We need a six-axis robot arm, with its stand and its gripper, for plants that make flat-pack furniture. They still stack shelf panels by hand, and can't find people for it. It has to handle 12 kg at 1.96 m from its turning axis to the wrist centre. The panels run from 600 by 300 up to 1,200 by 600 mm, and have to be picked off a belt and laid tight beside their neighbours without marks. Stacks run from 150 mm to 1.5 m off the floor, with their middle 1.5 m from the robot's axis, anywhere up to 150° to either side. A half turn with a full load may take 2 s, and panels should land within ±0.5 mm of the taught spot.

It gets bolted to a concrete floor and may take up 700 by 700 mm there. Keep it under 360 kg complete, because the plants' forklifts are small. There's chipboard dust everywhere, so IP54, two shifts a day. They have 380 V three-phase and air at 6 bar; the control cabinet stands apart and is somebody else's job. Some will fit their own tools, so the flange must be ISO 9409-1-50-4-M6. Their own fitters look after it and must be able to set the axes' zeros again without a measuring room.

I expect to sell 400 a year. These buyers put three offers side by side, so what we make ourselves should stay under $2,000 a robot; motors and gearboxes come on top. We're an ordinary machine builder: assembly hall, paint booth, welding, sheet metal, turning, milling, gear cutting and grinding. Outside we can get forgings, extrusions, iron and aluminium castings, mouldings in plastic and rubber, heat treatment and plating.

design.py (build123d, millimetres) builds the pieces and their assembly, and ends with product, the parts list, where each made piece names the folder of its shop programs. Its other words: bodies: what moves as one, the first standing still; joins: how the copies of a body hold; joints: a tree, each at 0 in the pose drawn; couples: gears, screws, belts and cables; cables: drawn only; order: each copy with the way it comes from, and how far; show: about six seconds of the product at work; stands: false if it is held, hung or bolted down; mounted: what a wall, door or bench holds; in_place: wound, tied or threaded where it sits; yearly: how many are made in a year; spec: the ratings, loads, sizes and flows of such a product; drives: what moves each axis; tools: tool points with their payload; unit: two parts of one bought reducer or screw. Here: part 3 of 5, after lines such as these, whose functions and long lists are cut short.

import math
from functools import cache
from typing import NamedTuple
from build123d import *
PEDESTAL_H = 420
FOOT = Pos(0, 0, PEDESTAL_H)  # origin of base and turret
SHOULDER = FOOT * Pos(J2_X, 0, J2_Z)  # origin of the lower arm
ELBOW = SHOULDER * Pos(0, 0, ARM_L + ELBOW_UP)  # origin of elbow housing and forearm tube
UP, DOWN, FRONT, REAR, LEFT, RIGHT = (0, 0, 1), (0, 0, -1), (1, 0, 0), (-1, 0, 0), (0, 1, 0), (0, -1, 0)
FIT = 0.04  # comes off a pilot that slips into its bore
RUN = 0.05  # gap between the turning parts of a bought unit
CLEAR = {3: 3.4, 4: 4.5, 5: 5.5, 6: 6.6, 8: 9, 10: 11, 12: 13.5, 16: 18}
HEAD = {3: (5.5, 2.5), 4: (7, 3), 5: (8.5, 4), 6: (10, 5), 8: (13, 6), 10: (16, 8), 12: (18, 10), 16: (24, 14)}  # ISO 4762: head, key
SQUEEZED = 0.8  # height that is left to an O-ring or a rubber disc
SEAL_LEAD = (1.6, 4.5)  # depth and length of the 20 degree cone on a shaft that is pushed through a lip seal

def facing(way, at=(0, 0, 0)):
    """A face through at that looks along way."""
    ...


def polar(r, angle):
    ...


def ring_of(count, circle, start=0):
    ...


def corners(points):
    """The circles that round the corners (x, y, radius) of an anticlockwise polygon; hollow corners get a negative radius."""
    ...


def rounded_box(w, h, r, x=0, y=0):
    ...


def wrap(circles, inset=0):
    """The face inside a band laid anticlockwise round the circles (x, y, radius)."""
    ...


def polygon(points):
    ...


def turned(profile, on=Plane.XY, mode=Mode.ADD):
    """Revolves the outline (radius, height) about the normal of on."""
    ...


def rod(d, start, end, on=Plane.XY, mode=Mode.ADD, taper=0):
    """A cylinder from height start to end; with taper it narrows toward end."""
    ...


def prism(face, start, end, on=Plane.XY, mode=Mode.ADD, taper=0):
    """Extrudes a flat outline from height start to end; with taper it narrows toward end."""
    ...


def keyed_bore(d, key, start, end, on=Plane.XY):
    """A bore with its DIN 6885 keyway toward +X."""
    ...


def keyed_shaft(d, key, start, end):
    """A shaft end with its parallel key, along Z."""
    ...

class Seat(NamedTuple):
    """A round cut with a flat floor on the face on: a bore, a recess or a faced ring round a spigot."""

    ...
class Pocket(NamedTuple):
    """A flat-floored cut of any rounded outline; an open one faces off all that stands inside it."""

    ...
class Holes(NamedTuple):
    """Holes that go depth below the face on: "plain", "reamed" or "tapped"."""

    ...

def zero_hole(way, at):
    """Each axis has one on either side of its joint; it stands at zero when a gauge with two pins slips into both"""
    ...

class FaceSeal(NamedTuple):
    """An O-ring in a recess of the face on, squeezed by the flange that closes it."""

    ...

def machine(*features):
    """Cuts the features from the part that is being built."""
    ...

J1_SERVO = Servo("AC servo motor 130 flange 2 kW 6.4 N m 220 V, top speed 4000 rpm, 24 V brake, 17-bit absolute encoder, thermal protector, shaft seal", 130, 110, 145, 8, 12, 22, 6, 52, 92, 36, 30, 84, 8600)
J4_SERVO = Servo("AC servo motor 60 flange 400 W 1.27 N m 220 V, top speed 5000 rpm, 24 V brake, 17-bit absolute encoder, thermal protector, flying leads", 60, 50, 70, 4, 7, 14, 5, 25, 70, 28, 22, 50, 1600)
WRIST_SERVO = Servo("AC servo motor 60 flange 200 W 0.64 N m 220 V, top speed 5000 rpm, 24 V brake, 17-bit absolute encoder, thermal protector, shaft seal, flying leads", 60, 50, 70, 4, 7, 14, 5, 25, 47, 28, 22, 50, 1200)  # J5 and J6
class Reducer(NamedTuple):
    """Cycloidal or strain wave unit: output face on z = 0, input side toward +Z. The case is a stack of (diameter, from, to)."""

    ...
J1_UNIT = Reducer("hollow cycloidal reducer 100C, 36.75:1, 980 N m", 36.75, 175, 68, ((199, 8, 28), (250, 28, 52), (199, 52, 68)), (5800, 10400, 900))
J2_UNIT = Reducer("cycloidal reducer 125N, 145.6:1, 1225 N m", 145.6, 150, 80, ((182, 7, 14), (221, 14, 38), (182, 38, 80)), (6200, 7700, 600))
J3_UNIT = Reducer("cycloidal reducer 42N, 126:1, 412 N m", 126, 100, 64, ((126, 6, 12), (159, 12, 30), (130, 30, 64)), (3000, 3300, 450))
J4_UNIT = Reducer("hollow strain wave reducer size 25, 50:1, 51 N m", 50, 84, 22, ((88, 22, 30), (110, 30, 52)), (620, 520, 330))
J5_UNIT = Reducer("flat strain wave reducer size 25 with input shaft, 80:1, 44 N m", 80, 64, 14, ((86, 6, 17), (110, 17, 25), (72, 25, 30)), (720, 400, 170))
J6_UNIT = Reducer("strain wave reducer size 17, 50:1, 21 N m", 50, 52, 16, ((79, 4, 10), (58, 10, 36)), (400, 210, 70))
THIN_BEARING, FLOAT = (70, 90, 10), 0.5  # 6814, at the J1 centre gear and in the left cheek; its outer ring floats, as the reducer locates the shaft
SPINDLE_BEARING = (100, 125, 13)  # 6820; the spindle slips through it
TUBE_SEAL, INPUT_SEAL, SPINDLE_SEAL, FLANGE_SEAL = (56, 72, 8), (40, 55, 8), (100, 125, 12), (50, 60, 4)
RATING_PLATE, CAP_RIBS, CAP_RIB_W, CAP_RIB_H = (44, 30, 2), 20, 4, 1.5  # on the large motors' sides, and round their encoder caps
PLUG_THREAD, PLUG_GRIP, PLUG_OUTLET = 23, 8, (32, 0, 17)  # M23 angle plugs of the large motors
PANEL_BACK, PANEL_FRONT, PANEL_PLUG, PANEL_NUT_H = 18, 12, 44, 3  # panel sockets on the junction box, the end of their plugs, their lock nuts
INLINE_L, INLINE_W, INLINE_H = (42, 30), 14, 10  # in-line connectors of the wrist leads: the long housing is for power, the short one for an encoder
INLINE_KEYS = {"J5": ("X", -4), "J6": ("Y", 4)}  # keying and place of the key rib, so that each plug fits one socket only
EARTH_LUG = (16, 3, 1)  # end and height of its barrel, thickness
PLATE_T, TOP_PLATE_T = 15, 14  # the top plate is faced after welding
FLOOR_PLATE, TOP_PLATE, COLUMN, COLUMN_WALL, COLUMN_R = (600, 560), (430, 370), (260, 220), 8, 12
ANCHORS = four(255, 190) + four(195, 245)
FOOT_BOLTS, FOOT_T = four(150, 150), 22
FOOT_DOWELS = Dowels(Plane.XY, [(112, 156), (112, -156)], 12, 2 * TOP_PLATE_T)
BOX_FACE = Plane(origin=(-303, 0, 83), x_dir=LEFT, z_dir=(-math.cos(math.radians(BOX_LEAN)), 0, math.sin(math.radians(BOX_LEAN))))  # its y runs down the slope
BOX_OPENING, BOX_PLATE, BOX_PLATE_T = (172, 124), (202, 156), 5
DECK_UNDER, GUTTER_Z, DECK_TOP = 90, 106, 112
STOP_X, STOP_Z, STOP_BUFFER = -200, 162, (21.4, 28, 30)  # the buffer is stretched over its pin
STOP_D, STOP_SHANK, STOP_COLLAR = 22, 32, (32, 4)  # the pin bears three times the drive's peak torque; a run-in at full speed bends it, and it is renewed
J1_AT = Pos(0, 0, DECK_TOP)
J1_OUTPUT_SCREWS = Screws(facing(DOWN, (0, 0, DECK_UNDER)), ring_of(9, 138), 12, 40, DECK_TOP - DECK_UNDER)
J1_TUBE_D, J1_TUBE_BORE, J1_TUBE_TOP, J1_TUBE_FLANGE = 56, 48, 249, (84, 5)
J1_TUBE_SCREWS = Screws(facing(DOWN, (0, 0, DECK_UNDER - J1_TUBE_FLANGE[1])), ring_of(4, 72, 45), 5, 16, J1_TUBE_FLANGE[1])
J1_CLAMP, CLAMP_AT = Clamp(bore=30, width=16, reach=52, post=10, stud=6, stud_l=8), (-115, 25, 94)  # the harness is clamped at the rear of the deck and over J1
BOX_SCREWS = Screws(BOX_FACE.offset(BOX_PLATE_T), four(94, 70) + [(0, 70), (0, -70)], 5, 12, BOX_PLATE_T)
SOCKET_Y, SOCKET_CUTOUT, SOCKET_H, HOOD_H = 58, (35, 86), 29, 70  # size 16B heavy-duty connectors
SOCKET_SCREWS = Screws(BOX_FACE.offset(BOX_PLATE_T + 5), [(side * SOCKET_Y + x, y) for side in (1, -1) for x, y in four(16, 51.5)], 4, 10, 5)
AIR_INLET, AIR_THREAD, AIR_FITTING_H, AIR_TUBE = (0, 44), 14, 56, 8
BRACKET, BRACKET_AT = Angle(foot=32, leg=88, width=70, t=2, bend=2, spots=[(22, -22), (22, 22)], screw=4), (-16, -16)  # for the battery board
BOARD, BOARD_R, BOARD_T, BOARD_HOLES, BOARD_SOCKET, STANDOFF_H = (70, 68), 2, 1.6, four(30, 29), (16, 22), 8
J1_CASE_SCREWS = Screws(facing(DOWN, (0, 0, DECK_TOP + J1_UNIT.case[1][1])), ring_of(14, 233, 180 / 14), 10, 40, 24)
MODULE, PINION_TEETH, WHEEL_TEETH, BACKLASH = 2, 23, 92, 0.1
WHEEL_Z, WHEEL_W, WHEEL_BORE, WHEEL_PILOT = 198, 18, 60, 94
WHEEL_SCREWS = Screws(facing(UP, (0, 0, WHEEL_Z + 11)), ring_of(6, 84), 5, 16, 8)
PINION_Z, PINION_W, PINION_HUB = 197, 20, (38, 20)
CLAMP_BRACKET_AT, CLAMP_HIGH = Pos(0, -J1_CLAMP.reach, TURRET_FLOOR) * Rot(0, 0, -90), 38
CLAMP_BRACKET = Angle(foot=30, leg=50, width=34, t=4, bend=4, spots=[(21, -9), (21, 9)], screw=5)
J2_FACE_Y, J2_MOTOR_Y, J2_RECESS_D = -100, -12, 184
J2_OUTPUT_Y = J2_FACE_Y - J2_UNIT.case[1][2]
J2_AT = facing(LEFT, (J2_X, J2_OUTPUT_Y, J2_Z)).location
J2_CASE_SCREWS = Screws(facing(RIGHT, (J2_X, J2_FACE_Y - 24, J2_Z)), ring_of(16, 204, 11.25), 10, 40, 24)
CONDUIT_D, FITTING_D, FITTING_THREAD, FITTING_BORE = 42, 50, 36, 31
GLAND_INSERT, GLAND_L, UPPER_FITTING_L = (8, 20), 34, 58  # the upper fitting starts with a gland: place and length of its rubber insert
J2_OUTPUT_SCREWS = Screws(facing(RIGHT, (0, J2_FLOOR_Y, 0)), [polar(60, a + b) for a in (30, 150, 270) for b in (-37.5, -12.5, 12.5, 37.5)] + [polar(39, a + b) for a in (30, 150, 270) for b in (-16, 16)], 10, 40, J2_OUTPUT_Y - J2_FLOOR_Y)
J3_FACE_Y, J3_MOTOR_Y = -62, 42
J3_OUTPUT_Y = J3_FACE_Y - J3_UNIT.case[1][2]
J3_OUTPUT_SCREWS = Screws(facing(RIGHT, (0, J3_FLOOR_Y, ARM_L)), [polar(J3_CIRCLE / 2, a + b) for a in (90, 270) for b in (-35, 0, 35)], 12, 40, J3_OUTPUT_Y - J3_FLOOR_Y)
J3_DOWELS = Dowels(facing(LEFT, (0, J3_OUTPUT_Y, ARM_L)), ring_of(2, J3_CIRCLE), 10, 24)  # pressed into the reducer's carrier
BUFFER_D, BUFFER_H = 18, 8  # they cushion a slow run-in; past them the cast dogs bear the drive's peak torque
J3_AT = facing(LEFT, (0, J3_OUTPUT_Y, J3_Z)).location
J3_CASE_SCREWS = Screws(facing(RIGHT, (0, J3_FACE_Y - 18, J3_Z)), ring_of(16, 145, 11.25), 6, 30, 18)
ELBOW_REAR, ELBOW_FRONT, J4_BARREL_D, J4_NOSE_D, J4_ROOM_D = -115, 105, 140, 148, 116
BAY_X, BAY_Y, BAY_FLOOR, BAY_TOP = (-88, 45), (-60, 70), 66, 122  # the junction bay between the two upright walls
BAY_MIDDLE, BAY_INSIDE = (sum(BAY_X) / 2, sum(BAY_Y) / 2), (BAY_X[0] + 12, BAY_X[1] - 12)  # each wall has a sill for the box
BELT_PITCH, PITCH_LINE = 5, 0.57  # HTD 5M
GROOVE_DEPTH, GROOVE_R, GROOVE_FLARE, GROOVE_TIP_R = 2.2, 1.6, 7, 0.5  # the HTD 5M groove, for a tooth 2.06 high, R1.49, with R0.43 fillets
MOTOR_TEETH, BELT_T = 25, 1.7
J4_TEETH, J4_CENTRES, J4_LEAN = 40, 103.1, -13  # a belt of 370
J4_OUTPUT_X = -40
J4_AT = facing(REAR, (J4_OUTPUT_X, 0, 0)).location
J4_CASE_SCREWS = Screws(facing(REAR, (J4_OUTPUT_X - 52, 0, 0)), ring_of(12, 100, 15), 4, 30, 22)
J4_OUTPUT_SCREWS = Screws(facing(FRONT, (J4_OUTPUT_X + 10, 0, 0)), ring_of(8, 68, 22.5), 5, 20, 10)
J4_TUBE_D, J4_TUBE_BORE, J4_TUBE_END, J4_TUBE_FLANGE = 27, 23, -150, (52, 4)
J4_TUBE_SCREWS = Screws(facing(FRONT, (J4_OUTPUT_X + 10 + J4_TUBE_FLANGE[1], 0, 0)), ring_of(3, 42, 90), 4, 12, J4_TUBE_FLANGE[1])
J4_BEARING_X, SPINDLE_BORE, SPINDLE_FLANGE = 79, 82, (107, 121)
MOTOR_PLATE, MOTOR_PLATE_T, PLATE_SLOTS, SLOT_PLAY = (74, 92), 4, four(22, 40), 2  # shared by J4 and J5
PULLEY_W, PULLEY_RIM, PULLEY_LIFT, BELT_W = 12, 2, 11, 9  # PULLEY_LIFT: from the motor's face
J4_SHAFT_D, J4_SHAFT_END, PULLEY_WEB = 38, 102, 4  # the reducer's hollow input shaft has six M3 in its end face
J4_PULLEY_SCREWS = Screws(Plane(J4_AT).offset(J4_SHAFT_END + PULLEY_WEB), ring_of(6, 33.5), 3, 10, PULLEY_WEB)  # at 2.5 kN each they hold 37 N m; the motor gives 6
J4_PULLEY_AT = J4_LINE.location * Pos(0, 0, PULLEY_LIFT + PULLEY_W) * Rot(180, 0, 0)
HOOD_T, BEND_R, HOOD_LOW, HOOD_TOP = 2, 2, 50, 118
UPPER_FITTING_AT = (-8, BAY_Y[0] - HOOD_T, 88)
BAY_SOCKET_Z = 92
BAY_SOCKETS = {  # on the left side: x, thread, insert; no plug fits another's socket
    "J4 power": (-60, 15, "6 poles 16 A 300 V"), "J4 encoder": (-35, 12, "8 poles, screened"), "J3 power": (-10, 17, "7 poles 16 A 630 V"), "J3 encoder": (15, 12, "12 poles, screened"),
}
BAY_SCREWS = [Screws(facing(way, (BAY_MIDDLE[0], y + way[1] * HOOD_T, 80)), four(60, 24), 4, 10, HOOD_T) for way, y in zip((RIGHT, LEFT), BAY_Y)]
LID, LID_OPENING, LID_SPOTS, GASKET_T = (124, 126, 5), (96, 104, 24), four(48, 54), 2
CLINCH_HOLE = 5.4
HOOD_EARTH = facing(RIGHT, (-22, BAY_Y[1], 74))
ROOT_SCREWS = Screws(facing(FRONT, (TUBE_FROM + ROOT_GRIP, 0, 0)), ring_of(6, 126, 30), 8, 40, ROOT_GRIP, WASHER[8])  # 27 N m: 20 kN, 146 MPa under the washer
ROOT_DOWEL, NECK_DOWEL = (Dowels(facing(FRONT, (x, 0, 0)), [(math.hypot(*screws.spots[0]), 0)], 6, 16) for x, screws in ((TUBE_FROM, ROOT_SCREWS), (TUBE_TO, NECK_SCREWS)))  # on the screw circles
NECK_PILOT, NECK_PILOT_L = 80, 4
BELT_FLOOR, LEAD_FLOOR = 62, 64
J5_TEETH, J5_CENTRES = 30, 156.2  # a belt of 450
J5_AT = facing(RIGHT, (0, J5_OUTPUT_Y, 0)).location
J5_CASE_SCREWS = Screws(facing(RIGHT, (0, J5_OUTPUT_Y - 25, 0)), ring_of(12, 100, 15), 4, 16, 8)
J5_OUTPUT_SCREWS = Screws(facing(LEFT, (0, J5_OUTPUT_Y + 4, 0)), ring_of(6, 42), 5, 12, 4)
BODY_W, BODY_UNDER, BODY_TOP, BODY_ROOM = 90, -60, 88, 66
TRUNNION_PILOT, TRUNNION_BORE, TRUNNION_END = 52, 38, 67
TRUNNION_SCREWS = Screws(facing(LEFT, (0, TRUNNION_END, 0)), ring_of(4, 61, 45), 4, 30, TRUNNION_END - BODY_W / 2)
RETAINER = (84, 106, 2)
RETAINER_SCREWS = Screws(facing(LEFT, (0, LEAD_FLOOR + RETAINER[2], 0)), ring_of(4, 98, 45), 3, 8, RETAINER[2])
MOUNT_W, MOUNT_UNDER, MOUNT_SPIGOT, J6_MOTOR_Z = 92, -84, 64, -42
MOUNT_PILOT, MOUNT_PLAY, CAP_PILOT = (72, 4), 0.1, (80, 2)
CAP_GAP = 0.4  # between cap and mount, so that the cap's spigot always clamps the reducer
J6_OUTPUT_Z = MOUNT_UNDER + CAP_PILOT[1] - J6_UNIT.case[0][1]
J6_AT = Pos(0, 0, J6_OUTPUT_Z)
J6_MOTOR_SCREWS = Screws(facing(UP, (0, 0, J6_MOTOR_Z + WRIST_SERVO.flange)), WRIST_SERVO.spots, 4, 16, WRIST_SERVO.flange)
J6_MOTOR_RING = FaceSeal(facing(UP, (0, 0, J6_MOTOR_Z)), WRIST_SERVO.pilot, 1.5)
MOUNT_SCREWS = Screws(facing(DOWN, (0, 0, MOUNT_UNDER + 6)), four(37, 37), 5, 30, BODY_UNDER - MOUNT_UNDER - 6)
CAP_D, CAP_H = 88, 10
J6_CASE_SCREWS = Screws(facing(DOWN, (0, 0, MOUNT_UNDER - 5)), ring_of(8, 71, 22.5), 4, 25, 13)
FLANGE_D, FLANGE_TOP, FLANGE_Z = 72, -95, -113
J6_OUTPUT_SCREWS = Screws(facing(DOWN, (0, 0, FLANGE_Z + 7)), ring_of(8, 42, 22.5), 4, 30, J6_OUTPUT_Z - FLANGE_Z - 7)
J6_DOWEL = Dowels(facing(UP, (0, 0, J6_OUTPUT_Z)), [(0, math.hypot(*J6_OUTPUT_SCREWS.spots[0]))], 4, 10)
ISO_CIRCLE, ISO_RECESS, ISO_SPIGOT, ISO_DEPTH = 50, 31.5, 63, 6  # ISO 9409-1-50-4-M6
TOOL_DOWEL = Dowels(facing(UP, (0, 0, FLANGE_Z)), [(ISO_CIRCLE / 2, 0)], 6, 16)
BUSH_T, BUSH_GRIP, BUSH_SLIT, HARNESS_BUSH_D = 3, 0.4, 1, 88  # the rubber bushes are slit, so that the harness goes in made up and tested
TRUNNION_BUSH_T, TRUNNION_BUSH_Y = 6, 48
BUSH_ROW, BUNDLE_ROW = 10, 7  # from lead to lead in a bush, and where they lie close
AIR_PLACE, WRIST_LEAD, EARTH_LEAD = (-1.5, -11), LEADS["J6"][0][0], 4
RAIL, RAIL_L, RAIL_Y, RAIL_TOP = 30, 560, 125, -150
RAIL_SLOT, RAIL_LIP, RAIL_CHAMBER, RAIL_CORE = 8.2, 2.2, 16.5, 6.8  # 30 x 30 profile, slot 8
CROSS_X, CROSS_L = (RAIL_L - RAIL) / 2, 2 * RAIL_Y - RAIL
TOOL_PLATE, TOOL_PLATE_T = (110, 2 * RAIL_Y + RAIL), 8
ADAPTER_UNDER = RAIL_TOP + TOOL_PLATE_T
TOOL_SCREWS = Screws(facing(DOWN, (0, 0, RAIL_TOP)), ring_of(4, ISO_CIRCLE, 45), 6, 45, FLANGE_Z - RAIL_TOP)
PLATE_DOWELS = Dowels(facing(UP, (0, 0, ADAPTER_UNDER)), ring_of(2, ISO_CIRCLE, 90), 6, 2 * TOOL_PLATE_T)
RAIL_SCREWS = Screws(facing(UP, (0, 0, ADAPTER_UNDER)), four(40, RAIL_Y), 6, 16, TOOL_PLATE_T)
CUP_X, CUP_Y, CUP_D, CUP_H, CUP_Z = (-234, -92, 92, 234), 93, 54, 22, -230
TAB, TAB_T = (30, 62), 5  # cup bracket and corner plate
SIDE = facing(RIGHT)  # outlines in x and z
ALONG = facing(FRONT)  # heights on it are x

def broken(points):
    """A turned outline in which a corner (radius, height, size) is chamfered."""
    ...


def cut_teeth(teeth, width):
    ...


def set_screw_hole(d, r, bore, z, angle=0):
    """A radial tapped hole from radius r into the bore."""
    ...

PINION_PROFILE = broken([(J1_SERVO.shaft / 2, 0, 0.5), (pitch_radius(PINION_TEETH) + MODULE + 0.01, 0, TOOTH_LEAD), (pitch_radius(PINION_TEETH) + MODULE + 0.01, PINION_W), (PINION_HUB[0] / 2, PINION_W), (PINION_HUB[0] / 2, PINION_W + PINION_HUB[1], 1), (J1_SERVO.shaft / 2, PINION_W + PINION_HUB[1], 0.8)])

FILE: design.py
PINION_SET = set_screw_hole(5, PINION_HUB[0] / 2, J1_SERVO.shaft, PINION_W + PINION_HUB[1] / 2, 180)


def make_pinion():
    with BuildPart() as pinion:
        turned(PINION_PROFILE)
        cut_teeth(PINION_TEETH, PINION_W)
        keyed_bore(J1_SERVO.shaft, J1_SERVO.key, 0, PINION_W + PINION_HUB[1])
        machine(PINION_SET)
    return pinion.part


STOP_PROFILE = broken([(0, -STOP_SHANK), ((STOP_D + FIT) / 2, -STOP_SHANK, 1), ((STOP_D + FIT) / 2, 0), (STOP_COLLAR[0] / 2, 0, 0.5), (STOP_COLLAR[0] / 2, STOP_COLLAR[1], 0.5), (STOP_D / 2, STOP_COLLAR[1]),
                       (STOP_D / 2, STOP_COLLAR[1] + STOP_BUFFER[2], 1), (0, STOP_COLLAR[1] + STOP_BUFFER[2])])


def make_stop_pin():
    with BuildPart() as pin:
        turned(STOP_PROFILE)
    return pin.part


def guard_profile(d, bore, flange, length, mouth, lead):
    """A cable guard tube that stands on its flange; both mouths are eased for the cables, and its end has a cone (depth, length)."""
    r = d / 2 - FIT / 2
    return broken([(bore / 2, 0, mouth), (flange[0] / 2, 0, 0.5), (flange[0] / 2, flange[1], 0.5), (r, flange[1]), (r, length - lead[1]), (r - lead[0], length), (bore / 2, length, 0.8)])


J1_GUARD_AT = Pos(0, 0, DECK_UNDER - J1_TUBE_FLANGE[1])
J1_GUARD_PROFILE = guard_profile(J1_TUBE_D, J1_TUBE_BORE, J1_TUBE_FLANGE, J1_TUBE_TOP - J1_GUARD_AT.position.Z, 3, SEAL_LEAD)
J1_GUARD_HOLES = J1_TUBE_SCREWS.seen_from(J1_GUARD_AT).clear()
J4_GUARD_AT = facing(REAR, J4_TUBE_SCREWS.on.origin).location
J4_GUARD_PROFILE = guard_profile(J4_TUBE_D, J4_TUBE_BORE, J4_TUBE_FLANGE, J4_GUARD_AT.position.X - J4_TUBE_END, 1, (0.8, 12))
J4_GUARD_HOLES = J4_TUBE_SCREWS.seen_from(J4_GUARD_AT).clear()


def make_j1_guard():
    with BuildPart() as guard:
        turned(J1_GUARD_PROFILE)
        machine(J1_GUARD_HOLES)
    return guard.part


def make_j4_guard():
    with BuildPart() as guard:
        turned(J4_GUARD_PROFILE)
        machine(J4_GUARD_HOLES)
    return guard.part


SPINDLE_JOURNAL = SPINDLE_BEARING[0] - FIT / 2
SPINDLE_PROFILE = broken([(J4_UNIT.output_d / 2, J4_OUTPUT_X - 3, 0.5), (SPINDLE_BEARING[0] / 2 - 2, J4_OUTPUT_X - 3, 1), (SPINDLE_BEARING[0] / 2 - 2, J4_BEARING_X - 8), (SPINDLE_JOURNAL / 2, J4_BEARING_X - 2), (SPINDLE_JOURNAL / 2, SPINDLE_FLANGE[0]),
                          (J4_NOSE_D / 2, SPINDLE_FLANGE[0], 0.8), (J4_NOSE_D / 2, SPINDLE_FLANGE[1], 0.5), (SPINDLE_BORE / 2, SPINDLE_FLANGE[1], 1), (SPINDLE_BORE / 2, J4_OUTPUT_X + 10), (J4_TUBE_D / 2, J4_OUTPUT_X + 10, 0.5), (J4_TUBE_D / 2, J4_OUTPUT_X), (J4_UNIT.output_d / 2, J4_OUTPUT_X)])
SPINDLE_HOLES = [J4_OUTPUT_SCREWS.seen_from(ALONG.location).clear(), J4_TUBE_SCREWS.seen_from(ALONG.location).tapped(10), ROOT_SCREWS.seen_from(ALONG.location).tapped(SPINDLE_FLANGE[1] - SPINDLE_FLANGE[0]),
                 ROOT_DOWEL.seen_from(ALONG.location).under(), zero_hole(REAR, (-J4_NOSE_D / 2, 0, sum(SPINDLE_FLANGE) / 2))]


def make_spindle():
    with BuildPart() as spindle:
        turned(SPINDLE_PROFILE)
        machine(*SPINDLE_HOLES)
    return spindle.part


class Pulley(NamedTuple):
    """HTD 5M pulley: teeth from z = 0 to PULLEY_W, and the guide rim below z = 0. It is keyed, or its hub ends in a web that is screwed to the end of the shaft."""

    teeth: int
    bore: int
    key: int = 0
    hub: tuple = ()  # diameter, bore of the web, screws

    @property
    def radius(self):
        return round(self.teeth * BELT_PITCH / math.tau - PITCH_LINE, 2)

    @property
    def back(self):
        return round(self.hub[2].on.origin.Z, 2) if self.hub else -PULLEY_RIM

    @property
    def profile(self):
        r, rim, bore = self.radius, self.radius + 3, self.bore / 2
        under = [(bore, self.back, 0.5)]
        if self.hub:
            hub, web, seat = self.hub[0] / 2, self.hub[1] / 2, self.back + PULLEY_WEB
            under = [(bore, seat), (web, seat), (web, self.back, 0.3), (hub, self.back, 0.5), (hub, -PULLEY_RIM)]
        return broken([*under, (rim, -PULLEY_RIM), (rim, 0, 0.8), (r, 0), (r, PULLEY_W), (bore, PULLEY_W, 0.5)])

    @property
    def flank(self):
        """One side of the groove on +X: where the root's arc ends, where the tip's arc starts, and where that meets the rim."""
        along, across = Vector(polar(1, GROOVE_FLARE)), Vector(polar(1, GROOVE_FLARE + 90))
        foot = Vector(self.radius - GROOVE_DEPTH + GROOVE_R, 0) + across * GROOVE_R
        inside = foot + across * GROOVE_TIP_R
        straight = along * (math.sqrt((self.radius - GROOVE_TIP_R) ** 2 - inside.dot(across) ** 2) - inside.dot(along))
        return foot, foot + straight, (inside + straight).normalized() * self.radius

    @property
    def holes(self):
        """For the screws of the web, or for the set screw that keeps a keyed pulley in line."""
        return self.hub[2].clear() if self.hub else set_screw_hole(3, self.radius, self.bore, PULLEY_W / 2, 360 / self.teeth * round(self.teeth / 3))


MOTOR_PULLEY, J5_PULLEY = Pulley(MOTOR_TEETH, J4_SERVO.shaft, J4_SERVO.key), Pulley(J5_TEETH, 12, 4)
J4_PULLEY = Pulley(J4_TEETH, J4_SHAFT_D, hub=(52, J4_TUBE_D + 1.5, J4_PULLEY_SCREWS.seen_from(J4_PULLEY_AT)))


def pulley(sizes):
    foot, shoulder, tip = sizes.flank
    with BuildSketch() as groove:
        with BuildLine():
            RadiusArc((sizes.radius - GROOVE_DEPTH, 0), foot, GROOVE_R)
            Line(foot, shoulder)
            RadiusArc(shoulder, tip, -GROOVE_TIP_R)
            Polyline(tip, (sizes.radius + 1, tip.Y), (sizes.radius + 1, 0))
            mirror(about=Plane.XZ)
        make_face()
    with BuildPart() as wheel:
        turned(sizes.profile)
        with BuildSketch():
            with PolarLocations(0, sizes.teeth):
                add(groove.sketch)
        extrude(amount=PULLEY_W, mode=Mode.SUBTRACT)
        if sizes.key:
            keyed_bore(sizes.bore, sizes.key, -PULLEY_RIM, PULLEY_W)
        machine(sizes.holes)
    return wheel.part


def make_motor_pulley():
    return pulley(MOTOR_PULLEY)


def make_j4_pulley():
    return pulley(J4_PULLEY)


def make_j5_pulley():
    return pulley(J5_PULLEY)


def belt(driven, centres):
    """The back of a toothed belt, from the driven pulley along +X to the motor's; its teeth are left out."""
    circles = [(0, 0, driven.radius), (centres, 0, MOTOR_PULLEY.radius)]
    with BuildPart() as band:
        prism(wrap(circles, -BELT_T) - wrap(circles), (PULLEY_W - BELT_W) / 2, (PULLEY_W + BELT_W) / 2)
    return band.part


TRUNNION_PROFILE = broken([(TRUNNION_BORE / 2, BODY_W / 2 - 4, 1), (TRUNNION_PILOT / 2 - FIT / 2, BODY_W / 2 - 4, 0.5), (TRUNNION_PILOT / 2 - FIT / 2, BODY_W / 2), (THIN_BEARING[0] / 2 + 0.01, BODY_W / 2, 1), (THIN_BEARING[0] / 2 + 0.01, LEAD_FLOOR - FLOAT),
                           (THIN_BEARING[0] / 2 + 2.5, LEAD_FLOOR - FLOAT), (THIN_BEARING[0] / 2 + 2.5, TRUNNION_END, 0.5), (TRUNNION_BORE / 2, TRUNNION_END, 2)])
TRUNNION_HOLES = TRUNNION_SCREWS.seen_from(facing(LEFT).location).clear()


def make_trunnion():
    with BuildPart() as trunnion:
        turned(TRUNNION_PROFILE)
        machine(TRUNNION_HOLES)
    return trunnion.part


MOUNT_SIDE, MOUNT_STEP, MOUNT_POST = rounded_box(MOUNT_W, MOUNT_W, 10), rounded_box(MOUNT_PILOT[0] - MOUNT_PLAY, MOUNT_PILOT[0] - MOUNT_PLAY, 9), rounded_box(MOUNT_SPIGOT, MOUNT_SPIGOT, 9)
MOUNT_WELL = Seat(facing(DOWN, (0, 0, J6_OUTPUT_Z + J6_UNIT.case[0][2])), CAP_PILOT[0], 8, lead=8)
MOUNT_J6_PILOT = Seat(facing(DOWN, (0, 0, J6_OUTPUT_Z + 37)), J6_UNIT.case[1][0], 27, lead=27)
MOUNT_MOTOR_PILOT = Seat(facing(DOWN, (0, 0, J6_MOTOR_Z)), WRIST_SERVO.pilot, 7)
MOUNT_HOLES = [MOUNT_SCREWS.clear(sink=6), J6_CASE_SCREWS.tapped(), J6_MOTOR_SCREWS.tapped()]


def make_j6_mount():
    with BuildPart() as mount:
        prism(wrap(MOUNT_SIDE), MOUNT_UNDER, BODY_UNDER)
        prism(wrap(MOUNT_STEP), BODY_UNDER, BODY_UNDER + MOUNT_PILOT[1])
        chamfer(mount.faces().sort_by(Axis.Z)[-1].edges(), 1)
        prism(wrap(MOUNT_POST), BODY_UNDER, J6_MOTOR_Z)
        machine(MOUNT_WELL, MOUNT_J6_PILOT, MOUNT_MOTOR_PILOT, J6_MOTOR_RING.recess, *MOUNT_HOLES)
    return mount.part


CAP_UNDER = MOUNT_UNDER - CAP_H
CAP_PROFILE = broken([(FLANGE_SEAL[1] / 2, CAP_UNDER, 0.4), (CAP_D / 2, CAP_UNDER, 1), (CAP_D / 2, MOUNT_UNDER - CAP_GAP), (CAP_PILOT[0] / 2 - FIT / 2, MOUNT_UNDER - CAP_GAP), (CAP_PILOT[0] / 2 - FIT / 2, MOUNT_UNDER + CAP_PILOT[1], 0.4), (27, MOUNT_UNDER + CAP_PILOT[1], 0.5),
                      (27, CAP_UNDER + FLANGE_SEAL[2]), (FLANGE_SEAL[1] / 2, CAP_UNDER + FLANGE_SEAL[2])])
CAP_HOLES = J6_CASE_SCREWS._replace(grip=7).clear(sink=5)
CAP_ZERO = zero_hole(REAR, (-CAP_D / 2, 0, MOUNT_UNDER - CAP_H / 2))


def make_seal_cap():
    with BuildPart() as cap:
        turned(CAP_PROFILE)
        machine(CAP_HOLES, CAP_ZERO)
    return cap.part


FLANGE_PILOT = 16
FLANGE_PROFILE = broken([(0, FLANGE_Z + ISO_DEPTH), (ISO_RECESS / 2, FLANGE_Z + ISO_DEPTH), (ISO_RECESS / 2, FLANGE_Z, 0.5), (ISO_SPIGOT / 2 - FIT / 2, FLANGE_Z, 0.8), (ISO_SPIGOT / 2 - FIT / 2, FLANGE_Z + ISO_DEPTH),
                         (FLANGE_D / 2, FLANGE_Z + ISO_DEPTH, 0.5), (FLANGE_D / 2, FLANGE_TOP, 0.5), (FLANGE_SEAL[0] / 2, FLANGE_TOP), (FLANGE_SEAL[0] / 2, J6_OUTPUT_Z, 0.6),
                         (FLANGE_PILOT / 2 - FIT / 2, J6_OUTPUT_Z), (FLANGE_PILOT / 2 - FIT / 2, J6_OUTPUT_Z + 3, 0.5), (0, J6_OUTPUT_Z + 3)])
FLANGE_HOLES = [J6_OUTPUT_SCREWS.clear(sink=7), TOOL_SCREWS.tapped(), TOOL_DOWEL.over()]
FLANGE_DOWEL_HOLE = J6_DOWEL.under()._replace(d=J6_DOWEL.d + 0.1, kind="plain")  # the reducer's dowel only clocks it; a slot would cut into the seal track
FLANGE_PINS = [FLANGE_DOWEL_HOLE, zero_hole(REAR, (-FLANGE_D / 2, 0, (FLANGE_TOP + FLANGE_Z + ISO_DEPTH) / 2))]


def make_tool_flange():
    with BuildPart() as flange:
        turned(FLANGE_PROFILE)
        machine(*FLANGE_HOLES, *FLANGE_PINS)
    return flange.part


ADAPTER_PILOT, ADAPTER_BORE, ADAPTER_RIM = 30, 20, FLANGE_Z + ISO_DEPTH - 1  # the rim centres it on the flange's spigot
ADAPTER_PROFILE = broken([(ADAPTER_BORE / 2, ADAPTER_UNDER - 4, 0.5), (ADAPTER_PILOT / 2 - 0.15, ADAPTER_UNDER - 4, 0.8), (ADAPTER_PILOT / 2 - 0.15, ADAPTER_UNDER), (FLANGE_D / 2, ADAPTER_UNDER, 0.5),
                          (FLANGE_D / 2, ADAPTER_RIM, 0.5), (ISO_SPIGOT / 2, ADAPTER_RIM, 0.5), (ISO_SPIGOT / 2, FLANGE_Z), (ADAPTER_BORE / 2, FLANGE_Z, 0.5)])
ADAPTER_HOLES = Holes(facing(UP, (0, 0, FLANGE_Z)), TOOL_SCREWS.spots, CLEAR[6], FLANGE_Z - ADAPTER_UNDER)
[ADAPTER_SLOT] = TOOL_DOWEL.slots()  # the flange's dowel only clocks it


def make_adapter():
    with BuildPart() as adapter:
        turned(ADAPTER_PROFILE)
        machine(ADAPTER_HOLES, ADAPTER_SLOT, PLATE_DOWELS.over())
    return adapter.part


# ================================================================ plates, sheet and sections
def plate(circles, thickness, holes=()):
    """A flat blank on z = 0, with round holes (diameter, spots)."""
    prism(wrap(circles), 0, thickness)
    for d, spots in holes:
        machine(Holes(Plane.XY.offset(thickness), spots, d, thickness))


def make_floor_plate():
    with BuildPart() as floor:
        plate(rounded_box(*FLOOR_PLATE, 4), PLATE_T, [(CLEAR[16], ANCHORS), (20, [(0, 0)])])  # the middle hole vents the column
    return floor.part


TOP_PLATE_FACE = Pocket(Plane.XY.offset(TOP_PLATE_T), rounded_box(TOP_PLATE[0] + 8, TOP_PLATE[1] + 8, 11), PLATE_T - TOP_PLATE_T, open=True)
TOP_PLATE_HOLES = [Holes(TOP_PLATE_FACE.on, FOOT_BOLTS, CLEAR[16], TOP_PLATE_T), FOOT_DOWELS.seen_from(Pos(0, 0, -TOP_PLATE_T)).under(TOP_PLATE_T)]


def top_plate_blank():
    with BuildPart() as blank:
        plate(rounded_box(*TOP_PLATE, 4), PLATE_T)
    return blank.part


def make_top_plate():
    with BuildPart() as top:
        add(top_plate_blank())
        machine(TOP_PLATE_FACE, *TOP_PLATE_HOLES)
    return top.part


COLUMN_H = PEDESTAL_H - PLATE_T - TOP_PLATE_T


def make_column():
    with BuildPart() as column:
        with BuildSketch():
            RectangleRounded(*COLUMN, COLUMN_R)
            offset(amount=-COLUMN_WALL, mode=Mode.SUBTRACT)
        extrude(amount=COLUMN_H)
    return column.part


BRACKET_PLACE = BOX_FACE.location * Pos(*BRACKET_AT, 0) * Rot(180, 0, 0)
BRACKET_SCREWS = BRACKET.screws(BRACKET_PLACE, 6)
BOX_PLATE_TAPS = [screws.seen_from(BOX_FACE.location).tapped(BOX_PLATE_T) for screws in (SOCKET_SCREWS, BRACKET_SCREWS)]


def connector_plate_blank():
    with BuildPart() as blank:
        plate(rounded_box(*BOX_PLATE, 6), BOX_PLATE_T, [(CLEAR[5], BOX_SCREWS.spots), (AIR_THREAD + 0.5, [AIR_INLET])])
        for side in (1, -1):
            prism(wrap(rounded_box(*SOCKET_CUTOUT, 2, side * SOCKET_Y)), 0, BOX_PLATE_T, mode=Mode.SUBTRACT)
    return blank.part


def make_connector_plate():
    with BuildPart() as lid:
        add(connector_plate_blank())
        machine(*BOX_PLATE_TAPS)
    return lid.part


BRACKET_LEG = Plane(origin=(0, 0, BRACKET.leg - BOARD[1] / 2 - 1), x_dir=LEFT, z_dir=FRONT)  # the leg's far face
STANDOFF_D = 4.2
STANDOFF_HOLES = Holes(BRACKET_LEG.offset(BRACKET.t), BOARD_HOLES, STANDOFF_D, BRACKET.t)
CLAMP_HOLE = Holes(facing(REAR, (0, 0, CLAMP_HIGH)), [(0, 0)], 6, CLAMP_BRACKET.t, "tapped")


def bent_angle(sizes, leg_holes):
    t = sizes.t
    with BuildPart() as bracket:
        with BuildSketch(Plane.XZ) as section:
            Polygon((0, 0), (sizes.foot, 0), (sizes.foot, t), (t, t), (t, sizes.leg), (0, sizes.leg), align=None)
            fillet(section.vertices().sort_by_distance((t, t))[0], sizes.bend)
            fillet(section.vertices().sort_by_distance((0, 0))[0], sizes.bend + t)
        extrude(amount=sizes.width / 2, both=True)
        machine(sizes.foot_holes, leg_holes)
    return bracket.part


def make_battery_bracket():
    return bent_angle(BRACKET, STANDOFF_HOLES)


def make_clamp_bracket():
    return bent_angle(CLAMP_BRACKET, CLAMP_HOLE)


BOARD_HOLE_D, CELL_X, CELL_Y = 3.2, -26, (-14, 4)
HOLDER_PEGS = [(CELL_X + x, row + y) for row in CELL_Y for x, y in ((2.75, 6), (49.23, -6))]  # Keystone 2460 holders


def make_battery_board():
    with BuildPart() as board:
        plate(rounded_box(*BOARD, BOARD_R), BOARD_T, [(BOARD_HOLE_D, BOARD_HOLES), (2.64, HOLDER_PEGS)])
    return board.part


BAY_HOOD_X = (BAY_X[0] + 0.5, BAY_X[1] - 0.5)  # it is bedded in sealant on the sills and stays on; the bay is opened by its lid
BAY_HOOD_CORNER = 5
BAY_SOCKET_HOLES = [Holes(facing(RIGHT, (0, BAY_Y[1], 0)), [(x, BAY_SOCKET_Z)], d + 0.5, HOOD_T) for x, d, _ in BAY_SOCKETS.values()]


def make_junction_box():
    left, right = BAY_Y[1], BAY_Y[0]
    with BuildPart() as hood:
        prism(wrap(rounded_box(left - right + 2 * HOOD_T, 200, BEND_R + HOOD_T, BAY_MIDDLE[1], HOOD_TOP - 100)), *BAY_HOOD_X, Plane.YZ)
        prism(wrap(rounded_box(left - right, 200, BEND_R, BAY_MIDDLE[1], HOOD_TOP - HOOD_T - 100)), *BAY_HOOD_X, Plane.YZ, Mode.SUBTRACT)
        prism(wrap(rounded_box(BAY_HOOD_X[1] - BAY_HOOD_X[0], 200, BAY_HOOD_CORNER, BAY_MIDDLE[0], HOOD_LOW + 100)), -100, 100, SIDE, Mode.INTERSECT)
        prism(wrap(rounded_box(*LID_OPENING, *BAY_MIDDLE)), HOOD_TOP - HOOD_T, HOOD_TOP, mode=Mode.SUBTRACT)
        machine(*(screws.clear() for screws in BAY_SCREWS), Holes(facing(RIGHT, UPPER_FITTING_AT), [(0, 0)], FITTING_THREAD + 0.5, HOOD_T))
        machine(*BAY_SOCKET_HOLES, Holes(HOOD_EARTH, [(0, 0)], CLEAR[6], HOOD_T))
        machine(Holes(facing(UP, (*BAY_MIDDLE, HOOD_TOP)), LID_SPOTS, CLINCH_HOLE, HOOD_T))
    return hood.part


def make_junction_lid():
    with BuildPart() as lid:
        plate(rounded_box(*LID), HOOD_T, [(CLEAR[4], LID_SPOTS)])
    return lid.part


def make_lid_gasket():
    with BuildPart() as gasket:
        plate(rounded_box(*LID), GASKET_T, [(CLEAR[4], LID_SPOTS)])
        prism(wrap(rounded_box(*LID_OPENING)), 0, GASKET_T, mode=Mode.SUBTRACT)
    return gasket.part


MOTOR_PLATE_TAPS = Holes(Plane.XY.offset(MOTOR_PLATE_T), J4_SERVO.spots, 4, MOTOR_PLATE_T, "tapped")


def motor_plate_blank():
    with BuildPart() as blank:
        plate(rounded_box(*MOTOR_PLATE, 5), MOTOR_PLATE_T, [(J4_SERVO.pilot + 0.3, [(0, 0)])])
        with BuildSketch():
            with Locations(*PLATE_SLOTS):
                SlotCenterToCenter(2 * SLOT_PLAY, CLEAR[4])
        extrude(amount=MOTOR_PLATE_T, mode=Mode.SUBTRACT)
    return blank.part


def make_motor_plate():  # slides to tension the belt
    with BuildPart() as slide:
        add(motor_plate_blank())
        machine(MOTOR_PLATE_TAPS)
    return slide.part


def make_retainer():
    with BuildPart() as retainer:
        rod(RETAINER[1], 0, RETAINER[2])
        machine(Holes(Plane.XY.offset(RETAINER[2]), [(0, 0)], RETAINER[0], RETAINER[2]), Holes(Plane.XY.offset(RETAINER[2]), RETAINER_SCREWS.spots, CLEAR[3], RETAINER[2]))
    return retainer.part


def bush(d, thickness, grips):
    """A rubber disc that grips a row of leads of these diameters; they are laid in through a slit from its rim."""
    row = [BUSH_ROW * (k - (len(grips) - 1) / 2) for k in range(len(grips))]
    with BuildPart() as disc:
        rod(d, 0, thickness)
        machine(*(Holes(Plane.XY.offset(thickness), [(x, 0)], lead - BUSH_GRIP, thickness) for x, lead in zip(row, grips)))
        prism(polygon([(row[0], -BUSH_SLIT / 2), (d, -BUSH_SLIT / 2), (d, BUSH_SLIT / 2), (row[0], BUSH_SLIT / 2)]), 0, thickness, mode=Mode.SUBTRACT)
    return disc.part


def make_harness_bush():  # roofs the J1 guard tube and its seal; sealing putty fills the gaps between the leads
    return bush(HARNESS_BUSH_D, BUSH_T, [J1_CLAMP.bore])


def make_lead_bush():  # keeps the twist of J4 off the connectors in the fork
    return bush(NECK_PILOT + BUSH_GRIP, BUSH_T, [WRIST_LEAD, WRIST_LEAD, AIR_TUBE, WRIST_LEAD, WRIST_LEAD])


def make_trunnion_bush():  # turns with the wrist, and keeps the pull of the coil off the J6 motor
    return bush(TRUNNION_BORE + BUSH_GRIP, TRUNNION_BUSH_T, [WRIST_LEAD, WRIST_LEAD])


def tool_plate_blank():
    with BuildPart() as blank:
        plate(rounded_box(*TOOL_PLATE, 5), TOOL_PLATE_T, [(ADAPTER_PILOT, [(0, 0)])])
    return blank.part


PLACING_DOWEL, CLOCKING_DOWEL = (PLATE_DOWELS.seen_from(Pos(0, 0, RAIL_TOP))._replace(spots=[at]) for at in PLATE_DOWELS.spots)
TOOL_PLATE_HOLES = [Holes(Plane.XY.offset(TOOL_PLATE_T), TOOL_SCREWS.spots + RAIL_SCREWS.spots, CLEAR[6], TOOL_PLATE_T), PLACING_DOWEL.under(TOOL_PLATE_T)]
[TOOL_PLATE_SLOT] = CLOCKING_DOWEL.slots(TOOL_PLATE_T + 0.5)  # one dowel places the plate; the other only clocks it


def make_tool_plate():
    with BuildPart() as carrier:
        add(tool_plate_blank())
        machine(*TOOL_PLATE_HOLES, TOOL_PLATE_SLOT)
    return carrier.part

def rail_tab(inner_hole):
    """The inner hole is the origin; the long rail lies toward +Y."""
    with BuildPart() as tab:
        plate(rounded_box(*TAB, 3, 0, RAIL_Y + RAIL / 2 - CUP_Y - TAB[1] / 2), TAB_T, [(inner_hole, [(0, 0)]), (CLEAR[6], [(0, RAIL_Y - CUP_Y)])])
    return tab.part


def make_cup_bracket():
    return rail_tab(10.5)


def make_corner_plate():
    return rail_tab(CLEAR[6])


def rail_outline():
    half, slot, chamber = RAIL / 2, RAIL_SLOT / 2, RAIL_CHAMBER / 2
    flank = [(half - 1, half), (slot, half), (slot, half - RAIL_LIP), (chamber, half - RAIL_LIP), (chamber, 10.4), (3.85, 6)]
    side = flank + [(-x, y) for x, y in reversed(flank)]
    return [polar(math.hypot(x, y), math.degrees(math.atan2(y, x)) + turn) for turn in range(0, 360, 90) for x, y in side]


def rail(length):
    with BuildPart() as profile:
        prism(polygon(rail_outline()), -length / 2, length / 2, Plane.YZ)
        rod(RAIL_CORE, -length / 2, length / 2, Plane.YZ, Mode.SUBTRACT)
    return profile.part


def make_long_rail():
    return rail(RAIL_L)


def make_cross_rail():
    return rail(CROSS_L)


# ================================================================ bought units
def servo_section(servo, side):
    """A square with its corners cut back for the flange screws."""
    notch = servo.circle / 2 / math.sqrt(2) - HEAD[servo.screw][0] / 2 - 1
    half, r = side / 2, side / 40
    return wrap(corners([(*polar(math.hypot(x, y), a + math.degrees(math.atan2(y, x))), k * r) for a in range(0, 360, 90) for x, y, k in ((half, notch - 2 * r, 1), (notch, notch, 0.3), (notch - 2 * r, half, 1))]))


def servo_socket(servo, encoder):
    x, y, z = servo.socket(encoder)
    rod(PLUG_THREAD if servo.side > 100 else BUSH_ROW - 1, servo.encoder_d / 2 - 4, y, facing(LEFT, (x, 0, z)))


@cache
def make_servo_stator(servo):
    with BuildPart() as stator:
        prism(wrap(rounded_box(servo.side, servo.side, servo.side / 10)), 0, -servo.flange)
        prism(servo_section(servo, servo.body), -servo.flange, -servo.stator_l)
        turned([(0, 0), (servo.pilot / 2 - FIT / 2, 0), (servo.pilot / 2 - FIT / 2, servo.spigot - 0.5), (servo.pilot / 2 - 0.5, servo.spigot), (0, servo.spigot)])
        for encoder in (False, True) if servo.side < 100 else (False,):
            servo_socket(servo, encoder)
        if servo.side > 100:
            prism(wrap(rounded_box(*RATING_PLATE)), 0, 0.6, facing(REAR, (-servo.body / 2, 0, -0.6 * servo.stator_l)))
        rod(servo.shaft + 3 + 2 * RUN, 10, -servo.stator_l, mode=Mode.SUBTRACT)
        rod(servo.side * 0.45 + 1, -servo.flange - 4 + RUN, 8 - servo.stator_l - RUN, mode=Mode.SUBTRACT)
        machine(Holes(Plane.XY, servo.spots, CLEAR[servo.screw], servo.flange))
    return stator.part


@cache
def make_servo_brake(servo):
    with BuildPart() as brake:
        prism(servo_section(servo, servo.body), -servo.stator_l, -servo.stator_l - servo.brake_l)
        chamfer(brake.faces().sort_by(Axis.Z)[-1].edges(), 0.3)
        rod(servo.shaft + 4, 0, -250, mode=Mode.SUBTRACT)
        rod(servo.side * 0.55 + 2, -servo.stator_l - 5, -servo.stator_l - 11, mode=Mode.SUBTRACT)  # room of the brake disc
    return brake.part


@cache
def make_servo_encoder(servo):
    start = -servo.stator_l - servo.brake_l
    end, r = start - servo.encoder_l, servo.encoder_d / 2
    with BuildPart() as encoder:
        turned([(0, start), (r, start), (r, end + r / 6), (r * 0.8, end), (0, end)])
        if servo.side > 100:
            with BuildSketch(Plane.XY.offset(start)):
                with PolarLocations(r, CAP_RIBS, 120, 300, endpoint=True):
                    Rectangle(2 * CAP_RIB_H, CAP_RIB_W)
            extrude(amount=r / 6 - servo.encoder_l)
            servo_socket(servo, True)
        rod(r * 1.2 + 2, start, start - 12, mode=Mode.SUBTRACT)  # room of the code disc
    return encoder.part


@cache
def make_servo_rotor(servo):
    journal, drum, brake, tail = servo.shaft / 2 + 1.5, servo.side * 0.225, -servo.stator_l - 6, -servo.stator_l - servo.brake_l - 6
    with BuildPart() as rotor:
        turned([(0, servo.spigot), (journal, servo.spigot), (journal, -servo.flange - 4), (drum, -servo.flange - 4), (drum, 8 - servo.stator_l), (journal, 8 - servo.stator_l), (journal, brake), (servo.side * 0.275, brake),
                (servo.side * 0.275, brake - 4), (journal, brake - 4), (journal, tail), (servo.encoder_d * 0.3, tail), (servo.encoder_d * 0.3, tail - 2), (0, tail - 2)])
        keyed_shaft(servo.shaft, servo.key, servo.spigot, servo.shaft_l)
        machine(servo.draw_bolt.tapped())
    return rotor.part


class Joint(NamedTuple):
    """How a reducer is fitted, in its own coordinates: its screw holes, the O-rings in its flange and the dowel holes in its output."""

    unit: Reducer
    case_holes: Holes
    output_holes: Holes
    o_rings: tuple = ()
    dowel_holes: tuple = ()


def flange_ring(way, z, bore, cord):
    return FaceSeal(facing(way, (0, 0, z)), bore, cord)


J3_ON_ARM = SHOULDER.inverse() * ELBOW * J3_AT
J1 = Joint(J1_UNIT, J1_CASE_SCREWS.seen_from(J1_AT).clear(), J1_OUTPUT_SCREWS.seen_from(J1_AT).tapped(), (flange_ring(UP, J1_UNIT.case[1][2], 205, 3),))
J2 = Joint(J2_UNIT, J2_CASE_SCREWS.seen_from(J2_AT).clear(), J2_OUTPUT_SCREWS.seen_from(SHOULDER.inverse() * FOOT * J2_AT).tapped(), (flange_ring(UP, J2_UNIT.case[1][2], 185, 2),))
J3 = Joint(J3_UNIT, J3_CASE_SCREWS.seen_from(J3_AT).clear(), J3_OUTPUT_SCREWS.seen_from(J3_ON_ARM).tapped(), (flange_ring(UP, J3_UNIT.case[1][2], 132, 2),), (J3_DOWELS.seen_from(J3_ON_ARM).over(),))
J4 = Joint(J4_UNIT, J4_CASE_SCREWS.seen_from(J4_AT).clear(), J4_OUTPUT_SCREWS.seen_from(J4_AT).tapped())
J5 = Joint(J5_UNIT, J5_CASE_SCREWS.seen_from(J5_AT).clear(), J5_OUTPUT_SCREWS.seen_from(J5_AT).tapped())
J6 = Joint(J6_UNIT, Holes(Plane.XY.offset(J6_UNIT.case[0][2]), J6_CASE_SCREWS.spots, CLEAR[4], 6), J6_OUTPUT_SCREWS.seen_from(J6_AT).tapped(),
           tuple(flange_ring(way, z, 60, 1.5) for way, z in zip((DOWN, UP), J6_UNIT.case[0][1:])), (J6_DOWEL.seen_from(J6_AT).over(),))
# the output's main bearing: (outer radius, from, to); the input: (diameter, from, to) of each step
MAIN_BEARINGS = {J1_UNIT: (94, 22, 56), J2_UNIT: (84, 22, 66), J3_UNIT: (57, 18, 52), J4_UNIT: (40, 26, 34), J5_UNIT: (38, 10, 15), J6_UNIT: (27.5, 9, 14)}
INPUTS = {
    J1_UNIT: ((94, 44, 52), (100, 52, 62), (WHEEL_PILOT, 62, WHEEL_Z + 3 - DECK_TOP)),
    J2_UNIT: ((30, 40, 60), (INPUT_SEAL[0], 60, J2_MOTOR_Y - J2_OUTPUT_Y - 7)),
    J3_UNIT: ((24, 30, 60), (INPUT_SEAL[0], 60, J3_MOTOR_Y - J3_OUTPUT_Y - 8)),
    J4_UNIT: ((J4_SHAFT_D, 4, 38), (62, 38, 46), (J4_SHAFT_D, 46, J4_SHAFT_END)),
    J5_UNIT: ((24, 8, 18), (60, 18, 25), (16, 25, 31)),
    J6_UNIT: ((20, 8, 22), (42, 22, 36), (24, 36, 40)),
}


def stack(steps, grow=0):
    """Steps (diameter, from, to) along Z as one solid; grow gives the room in which it runs."""
    with BuildPart() as solid:
        for d, start, end in steps:
            rod(d + 2 * grow, start - grow, end + grow)
    return solid.part


def output_steps(unit):
    r, start, end = MAIN_BEARINGS[unit]
    body = min(unit.output_d, 2 * r - 6)
    return (unit.output_d, 0, min(start, unit.output_l)), (body, 0, max(end, unit.output_l)), (2 * r, start, end)


def reducer_case(joint):
    with BuildPart() as case:
        add(stack([(d - FIT, start, end) for d, start, end in joint.unit.case]))
        chamfer([face.outer_wire().edge() for face in case.faces().sort_by(Axis.Z)[:: len(case.faces()) - 1]], 0.5)
        add(stack(output_steps(joint.unit), RUN), mode=Mode.SUBTRACT)
        add(stack(INPUTS[joint.unit], RUN), mode=Mode.SUBTRACT)
        machine(joint.case_holes)
        for on, bore, cord in joint.o_rings:
            turned([(bore / 2 - cord / 8, 0), (bore / 2 + cord * 1.2, 0), (bore / 2 + cord * 1.2, -SQUEEZED * cord), (bore / 2 - cord / 8, -SQUEEZED * cord)], on, Mode.SUBTRACT)
    return case.part


def reducer_output(joint, bore, pilot=0):
    with BuildPart() as output:
        add(stack([(d - FIT * (start == 0), start, end) for d, start, end in output_steps(joint.unit)]))
        chamfer(output.faces().sort_by(Axis.Z)[0].edges(), 0.5)
        add(stack(INPUTS[joint.unit], RUN), mode=Mode.SUBTRACT)
        if bore:
            rod(bore, 0, 100, mode=Mode.SUBTRACT)
        if pilot:
            rod(pilot, 0, 4, mode=Mode.SUBTRACT)
        machine(joint.output_holes, *joint.dowel_holes)
    return output.part


SLEEVE_HOLES = WHEEL_SCREWS.seen_from(J1_AT).tapped()


def make_j1_input():
    with BuildPart() as sleeve:
        add(stack([(d - FIT * (end > 70), start, end) for d, start, end in INPUTS[J1_UNIT]]))
        rod(WHEEL_BORE, 0, 100, mode=Mode.SUBTRACT)
        machine(SLEEVE_HOLES)
    return sleeve.part


def keyed_input(unit, servo, motor_face):
    """An input gear or wave generator: a draw bolt pulls it onto the end of the motor's keyed shaft, and it goes in with the motor."""
    (tip_d, tip, shoulder), (d, _, end), *hub = INPUTS[unit]
    bolt = servo.draw_bolt.seen_from(facing(DOWN, (0, 0, motor_face)).location.inverse())
    with BuildPart() as gear:
        add(stack([(tip_d, tip, shoulder), *hub]))
        turned([(0, shoulder), (d / 2 - SEAL_LEAD[0], shoulder), (d / 2, shoulder + SEAL_LEAD[1]), (d / 2, end), (0, end)])
        keyed_bore(servo.shaft, servo.key, motor_face - servo.shaft_l, motor_face)
        machine(bolt.clear(sink=bolt.seat.origin.Z - tip))
    return gear.part


J4_SHAFT_HOLES = J4_PULLEY_SCREWS.seen_from(J4_AT).tapped()


def make_j4_input():
    with BuildPart() as generator:
        add(stack([(d - 0.02 * (end > 100), start, end) for d, start, end in INPUTS[J4_UNIT]]))
        chamfer(generator.faces().sort_by(Axis.Z)[-1].edges(), 0.5)
        rod(J4_TUBE_D + 2, 0, J4_SHAFT_END, mode=Mode.SUBTRACT)
        machine(J4_SHAFT_HOLES)
    return generator.part


def make_j5_input():
    with BuildPart() as generator:
        add(stack(INPUTS[J5_UNIT]))
        keyed_shaft(J5_PULLEY.bore, J5_PULLEY.key, INPUTS[J5_UNIT][-1][2], 45)
    return generator.part


@cache
def bearing_ring(size, outer):
    """One ring of a deep groove ball bearing; the row of balls is drawn with the inner ring."""
    bore, d, width = size
    mid, ball = (bore + d) / 4, (d - bore) / 7
    with BuildPart() as ring:
        inner, outside = (mid + ball / 2, d / 2) if outer else (bore / 2, mid - ball / 2)
        turned([(inner, 0.4), (inner + 0.4, 0), (outside - 0.4, 0), (outside, 0.4), (outside, width - 0.4), (outside - 0.4, width), (inner + 0.4, width), (inner, width - 0.4)])
        with Locations((0, 0, width / 2)):
            Torus(mid, ball + 0.02 * outer, mode=Mode.SUBTRACT if outer else Mode.ADD)
    return ring.part


@cache
def oil_seal(size):
    """A radial lip seal, its open side on z = 0."""
    r, outside, width = size[0] / 2, size[1] / 2, size[2]
    wall = min(width / 4, (outside - r) / 4)
    with BuildPart() as seal:
        turned([(r, wall), (r + wall, wall), (r + wall, width - wall), (outside - wall, width - wall), (outside - wall, 0), (outside, 0), (outside, width), (r + wall / 2, width), (r, width / 2 + wall / 2)])
    return seal.part


@cache
def make_o_ring(bore, cord):
    with BuildPart() as ring:
        Torus((bore + cord) / 2, cord / 2)
    return ring.part


# ================================================================ standard parts
def hexagon(across, start, end, on=Plane.XY, mode=Mode.ADD):
    prism(polygon(ring_of(6, across / math.cos(math.pi / 6))), start, end, on, mode)


@cache
def make_screw(d, length):
    head, key = HEAD[d]
    with BuildPart() as screw:
        turned([(0, -length), (0.4 * d, -length), (d / 2, 0.1 * d - length), (d / 2, 0), (head / 2, 0), (head / 2, 0.9 * d), (0.45 * head, d), (0, d)])
        hexagon(key, 0.45 * d, d, mode=Mode.SUBTRACT)
    return screw.part


@cache
def make_set_screw(d, length):
    with BuildPart() as screw:
        turned([(0, -length), (0.38 * d, -length), (d / 2, 0.12 * d - length), (d / 2, 0), (0, 0)])
        hexagon(d / 2, -0.4 * length, 0, mode=Mode.SUBTRACT)
    return screw.part


@cache
def make_nut(d, across, height):
    corner = across / math.cos(math.pi / 6) / 2
    with BuildPart() as nut:
        turned([(d / 2, 0), (across / 2 - 0.1, 0), (corner + 0.1, height / 8), (corner + 0.1, height * 7 / 8), (across / 2 - 0.1, height), (d / 2, height)])
        hexagon(across, 0, height, mode=Mode.INTERSECT)
    return nut.part


@cache
def make_ring(bore, d, height):
    """Washers and sleeves."""
    with BuildPart() as ring:
        turned([(bore / 2, 0), (d / 2, 0), (d / 2, height), (bore / 2, height)])
    return ring.part


@cache
def make_pin(d, start, end):
    """Dowels and studs."""
    with BuildPart() as pin:
        turned([(0, start), (0.4 * d, start), (d / 2, start + d / 10), (d / 2, end - d / 10), (0.4 * d, end), (0, end)])
    return pin.part


def make_nipple():
    with BuildPart() as nipple:  # DIN 71412 A M6
        turned([(0.8, -6), (3, -6), (3, 3), (2.2, 5), (3.2, 7.5), (2, 10), (0.8, 10)])
        hexagon(7, 0, 3)
        rod(1.6, -6, 10, mode=Mode.SUBTRACT)
    return nipple.part


def make_buffer():
    with BuildPart() as buffer:
        turned([(0, -6), (2.5, -6), (2.5, 0), (BUFFER_D / 2, 0), (BUFFER_D / 2, BUFFER_H - 2), (BUFFER_D / 2 - 2, BUFFER_H), (0, BUFFER_H)])
    return buffer.part


def make_cable_clamp(sizes):
    """The bundle runs along Z, the stud points to +X, and the toggle latch, which a finger opens, to -X."""
    r, half = sizes.bore / 2, sizes.width / 2
    with BuildPart() as clamp:
        turned([(r, -half), (r + 4, -half), (r + 4, half), (r, half)])
        hexagon(sizes.post, r + 1, sizes.reach, ALONG)
        rod(sizes.stud, sizes.reach, sizes.reach + sizes.stud_l, ALONG)
        prism(wrap(rounded_box(12, 6, 1, -r - 7)), -6, 6)
        rod(7, -6, 6, facing(LEFT, (-r - 9, 0, 0)))
    return clamp.part


def make_earth_lug():
    """Ring terminal on z = 0, its barrel toward +X."""
    end, high, thickness = EARTH_LUG
    with BuildPart() as lug:
        plate([(0, 0, 5.5), (10, 0, 2.5)], thickness, [(6.4, [(0, 0)])])
        rod(5, 8, end, facing(FRONT, (0, 0, high)))
    return lug.part


def make_upper_fitting():
    r, bore, end = FITTING_D / 2, FITTING_BORE / 2, UPPER_FITTING_L
    cap_nut = [(r - 1, GLAND_INSERT[0]), (r, GLAND_INSERT[0] + 1), (r, GLAND_L - 1), (r - 1, GLAND_L)]
    with BuildPart() as fitting:
        turned([(bore, -11), (FITTING_THREAD / 2, -11), (FITTING_THREAD / 2, 0), (r - 1, 0), *cap_nut, (r - 1, end - 14), (r + 1, end - 12), (r + 1, end - 2), (r - 1, end),
                (CONDUIT_D / 2 + 0.5, end), (CONDUIT_D / 2 + 0.5, GLAND_L), (bore, GLAND_L)])
    return fitting.part


FITTING_BEND, FITTING_TURN, FITTING_LEG = 42, 50, 34
FITTING_MOUTH = Plane(origin=(FITTING_BEND * (1 - polar(1, FITTING_TURN)[0]), 0, 6 + polar(FITTING_BEND, FITTING_TURN)[1]), x_dir=LEFT, z_dir=(polar(1, FITTING_TURN)[1], 0, polar(1, FITTING_TURN)[0]))


def make_lower_fitting():
    r, bore = FITTING_D / 2, FITTING_BORE / 2
    with BuildPart() as fitting:
        turned([(bore, -11), (FITTING_THREAD / 2, -11), (FITTING_THREAD / 2, 0), (r + 1, 0), (r + 1, 6), (bore, 6)])
        revolve(Pos(0, 0, 6) * Face(Wire.make_circle(r - 1), [Wire.make_circle(bore + 3)]), Axis((FITTING_BEND, 0, 6), LEFT), FITTING_TURN)
        turned([(bore + 3, 0), (r - 1, 0), (r - 1, FITTING_LEG - 14), (r + 1, FITTING_LEG - 12), (r + 1, FITTING_LEG - 2), (r - 1, FITTING_LEG), (CONDUIT_D / 2 + 0.5, FITTING_LEG), (CONDUIT_D / 2 + 0.5, 8), (bore + 3, 8)], FITTING_MOUTH)
    return fitting.part


def make_motor_plug():
    """Angle plug: z = 0 is the mouth of its socket, and the lead leaves toward +X."""
    r, (reach, _, high) = PLUG_THREAD / 2, PLUG_OUTLET
    with BuildPart() as plug:
        turned([(0, 0), (r, 0), (r, -PLUG_GRIP), (14, -PLUG_GRIP), (14, 4), (12, 5), (12, 25), (9, 28), (0, 28)])
        turned([(0, 0), (8, 0), (8, reach - 12), (9.5, reach - 11), (9.5, reach - 2), (8, reach), (0, reach)], facing(FRONT, (0, 0, high)))
    return plug.part


def make_bay_socket(lead):
    """Panel socket, fitted from inside: z = 0 is the outside of the sheet."""
    r = BAY_SOCKETS[lead][1] / 2
    with BuildPart() as socket:
        turned([(0, -HOOD_T - PANEL_BACK), (r + 2, -HOOD_T - PANEL_BACK), (r + 2, -HOOD_T), (r, -HOOD_T), (r, PANEL_FRONT), (0, PANEL_FRONT)])
    return socket.part


def make_bay_nut(lead):
    d = BAY_SOCKETS[lead][1]
    return make_nut(d, d + 4, PANEL_NUT_H)


def make_bay_plug(lead):
    r = BAY_SOCKETS[lead][1] / 2
    with BuildPart() as plug:
        turned([(0, PANEL_FRONT), (r, PANEL_FRONT), (r, PANEL_FRONT - PLUG_GRIP), (r + 2, PANEL_FRONT - PLUG_GRIP), (r + 2, PANEL_FRONT + 4), (r, PANEL_FRONT + 5), (r, PANEL_PLUG - 6), (5, PANEL_PLUG), (0, PANEL_PLUG)])
    return plug.part


def make_lead_connector(axis, encoder):
    """An in-line plug in its socket, lying along X on z = 0, with its latch and its key rib on top."""
    length = INLINE_L[encoder]
    with BuildPart() as connector:
        prism(wrap(rounded_box(length, INLINE_W, 1)), 0, INLINE_H)
        prism(wrap(rounded_box(6, 4, 1, length / 2 - 5)), INLINE_H, INLINE_H + 2)
        prism(wrap(rounded_box(6, 2, 0.5, 5 - length / 2, INLINE_KEYS[axis][1])), INLINE_H, INLINE_H + 1.5)
    return connector.part
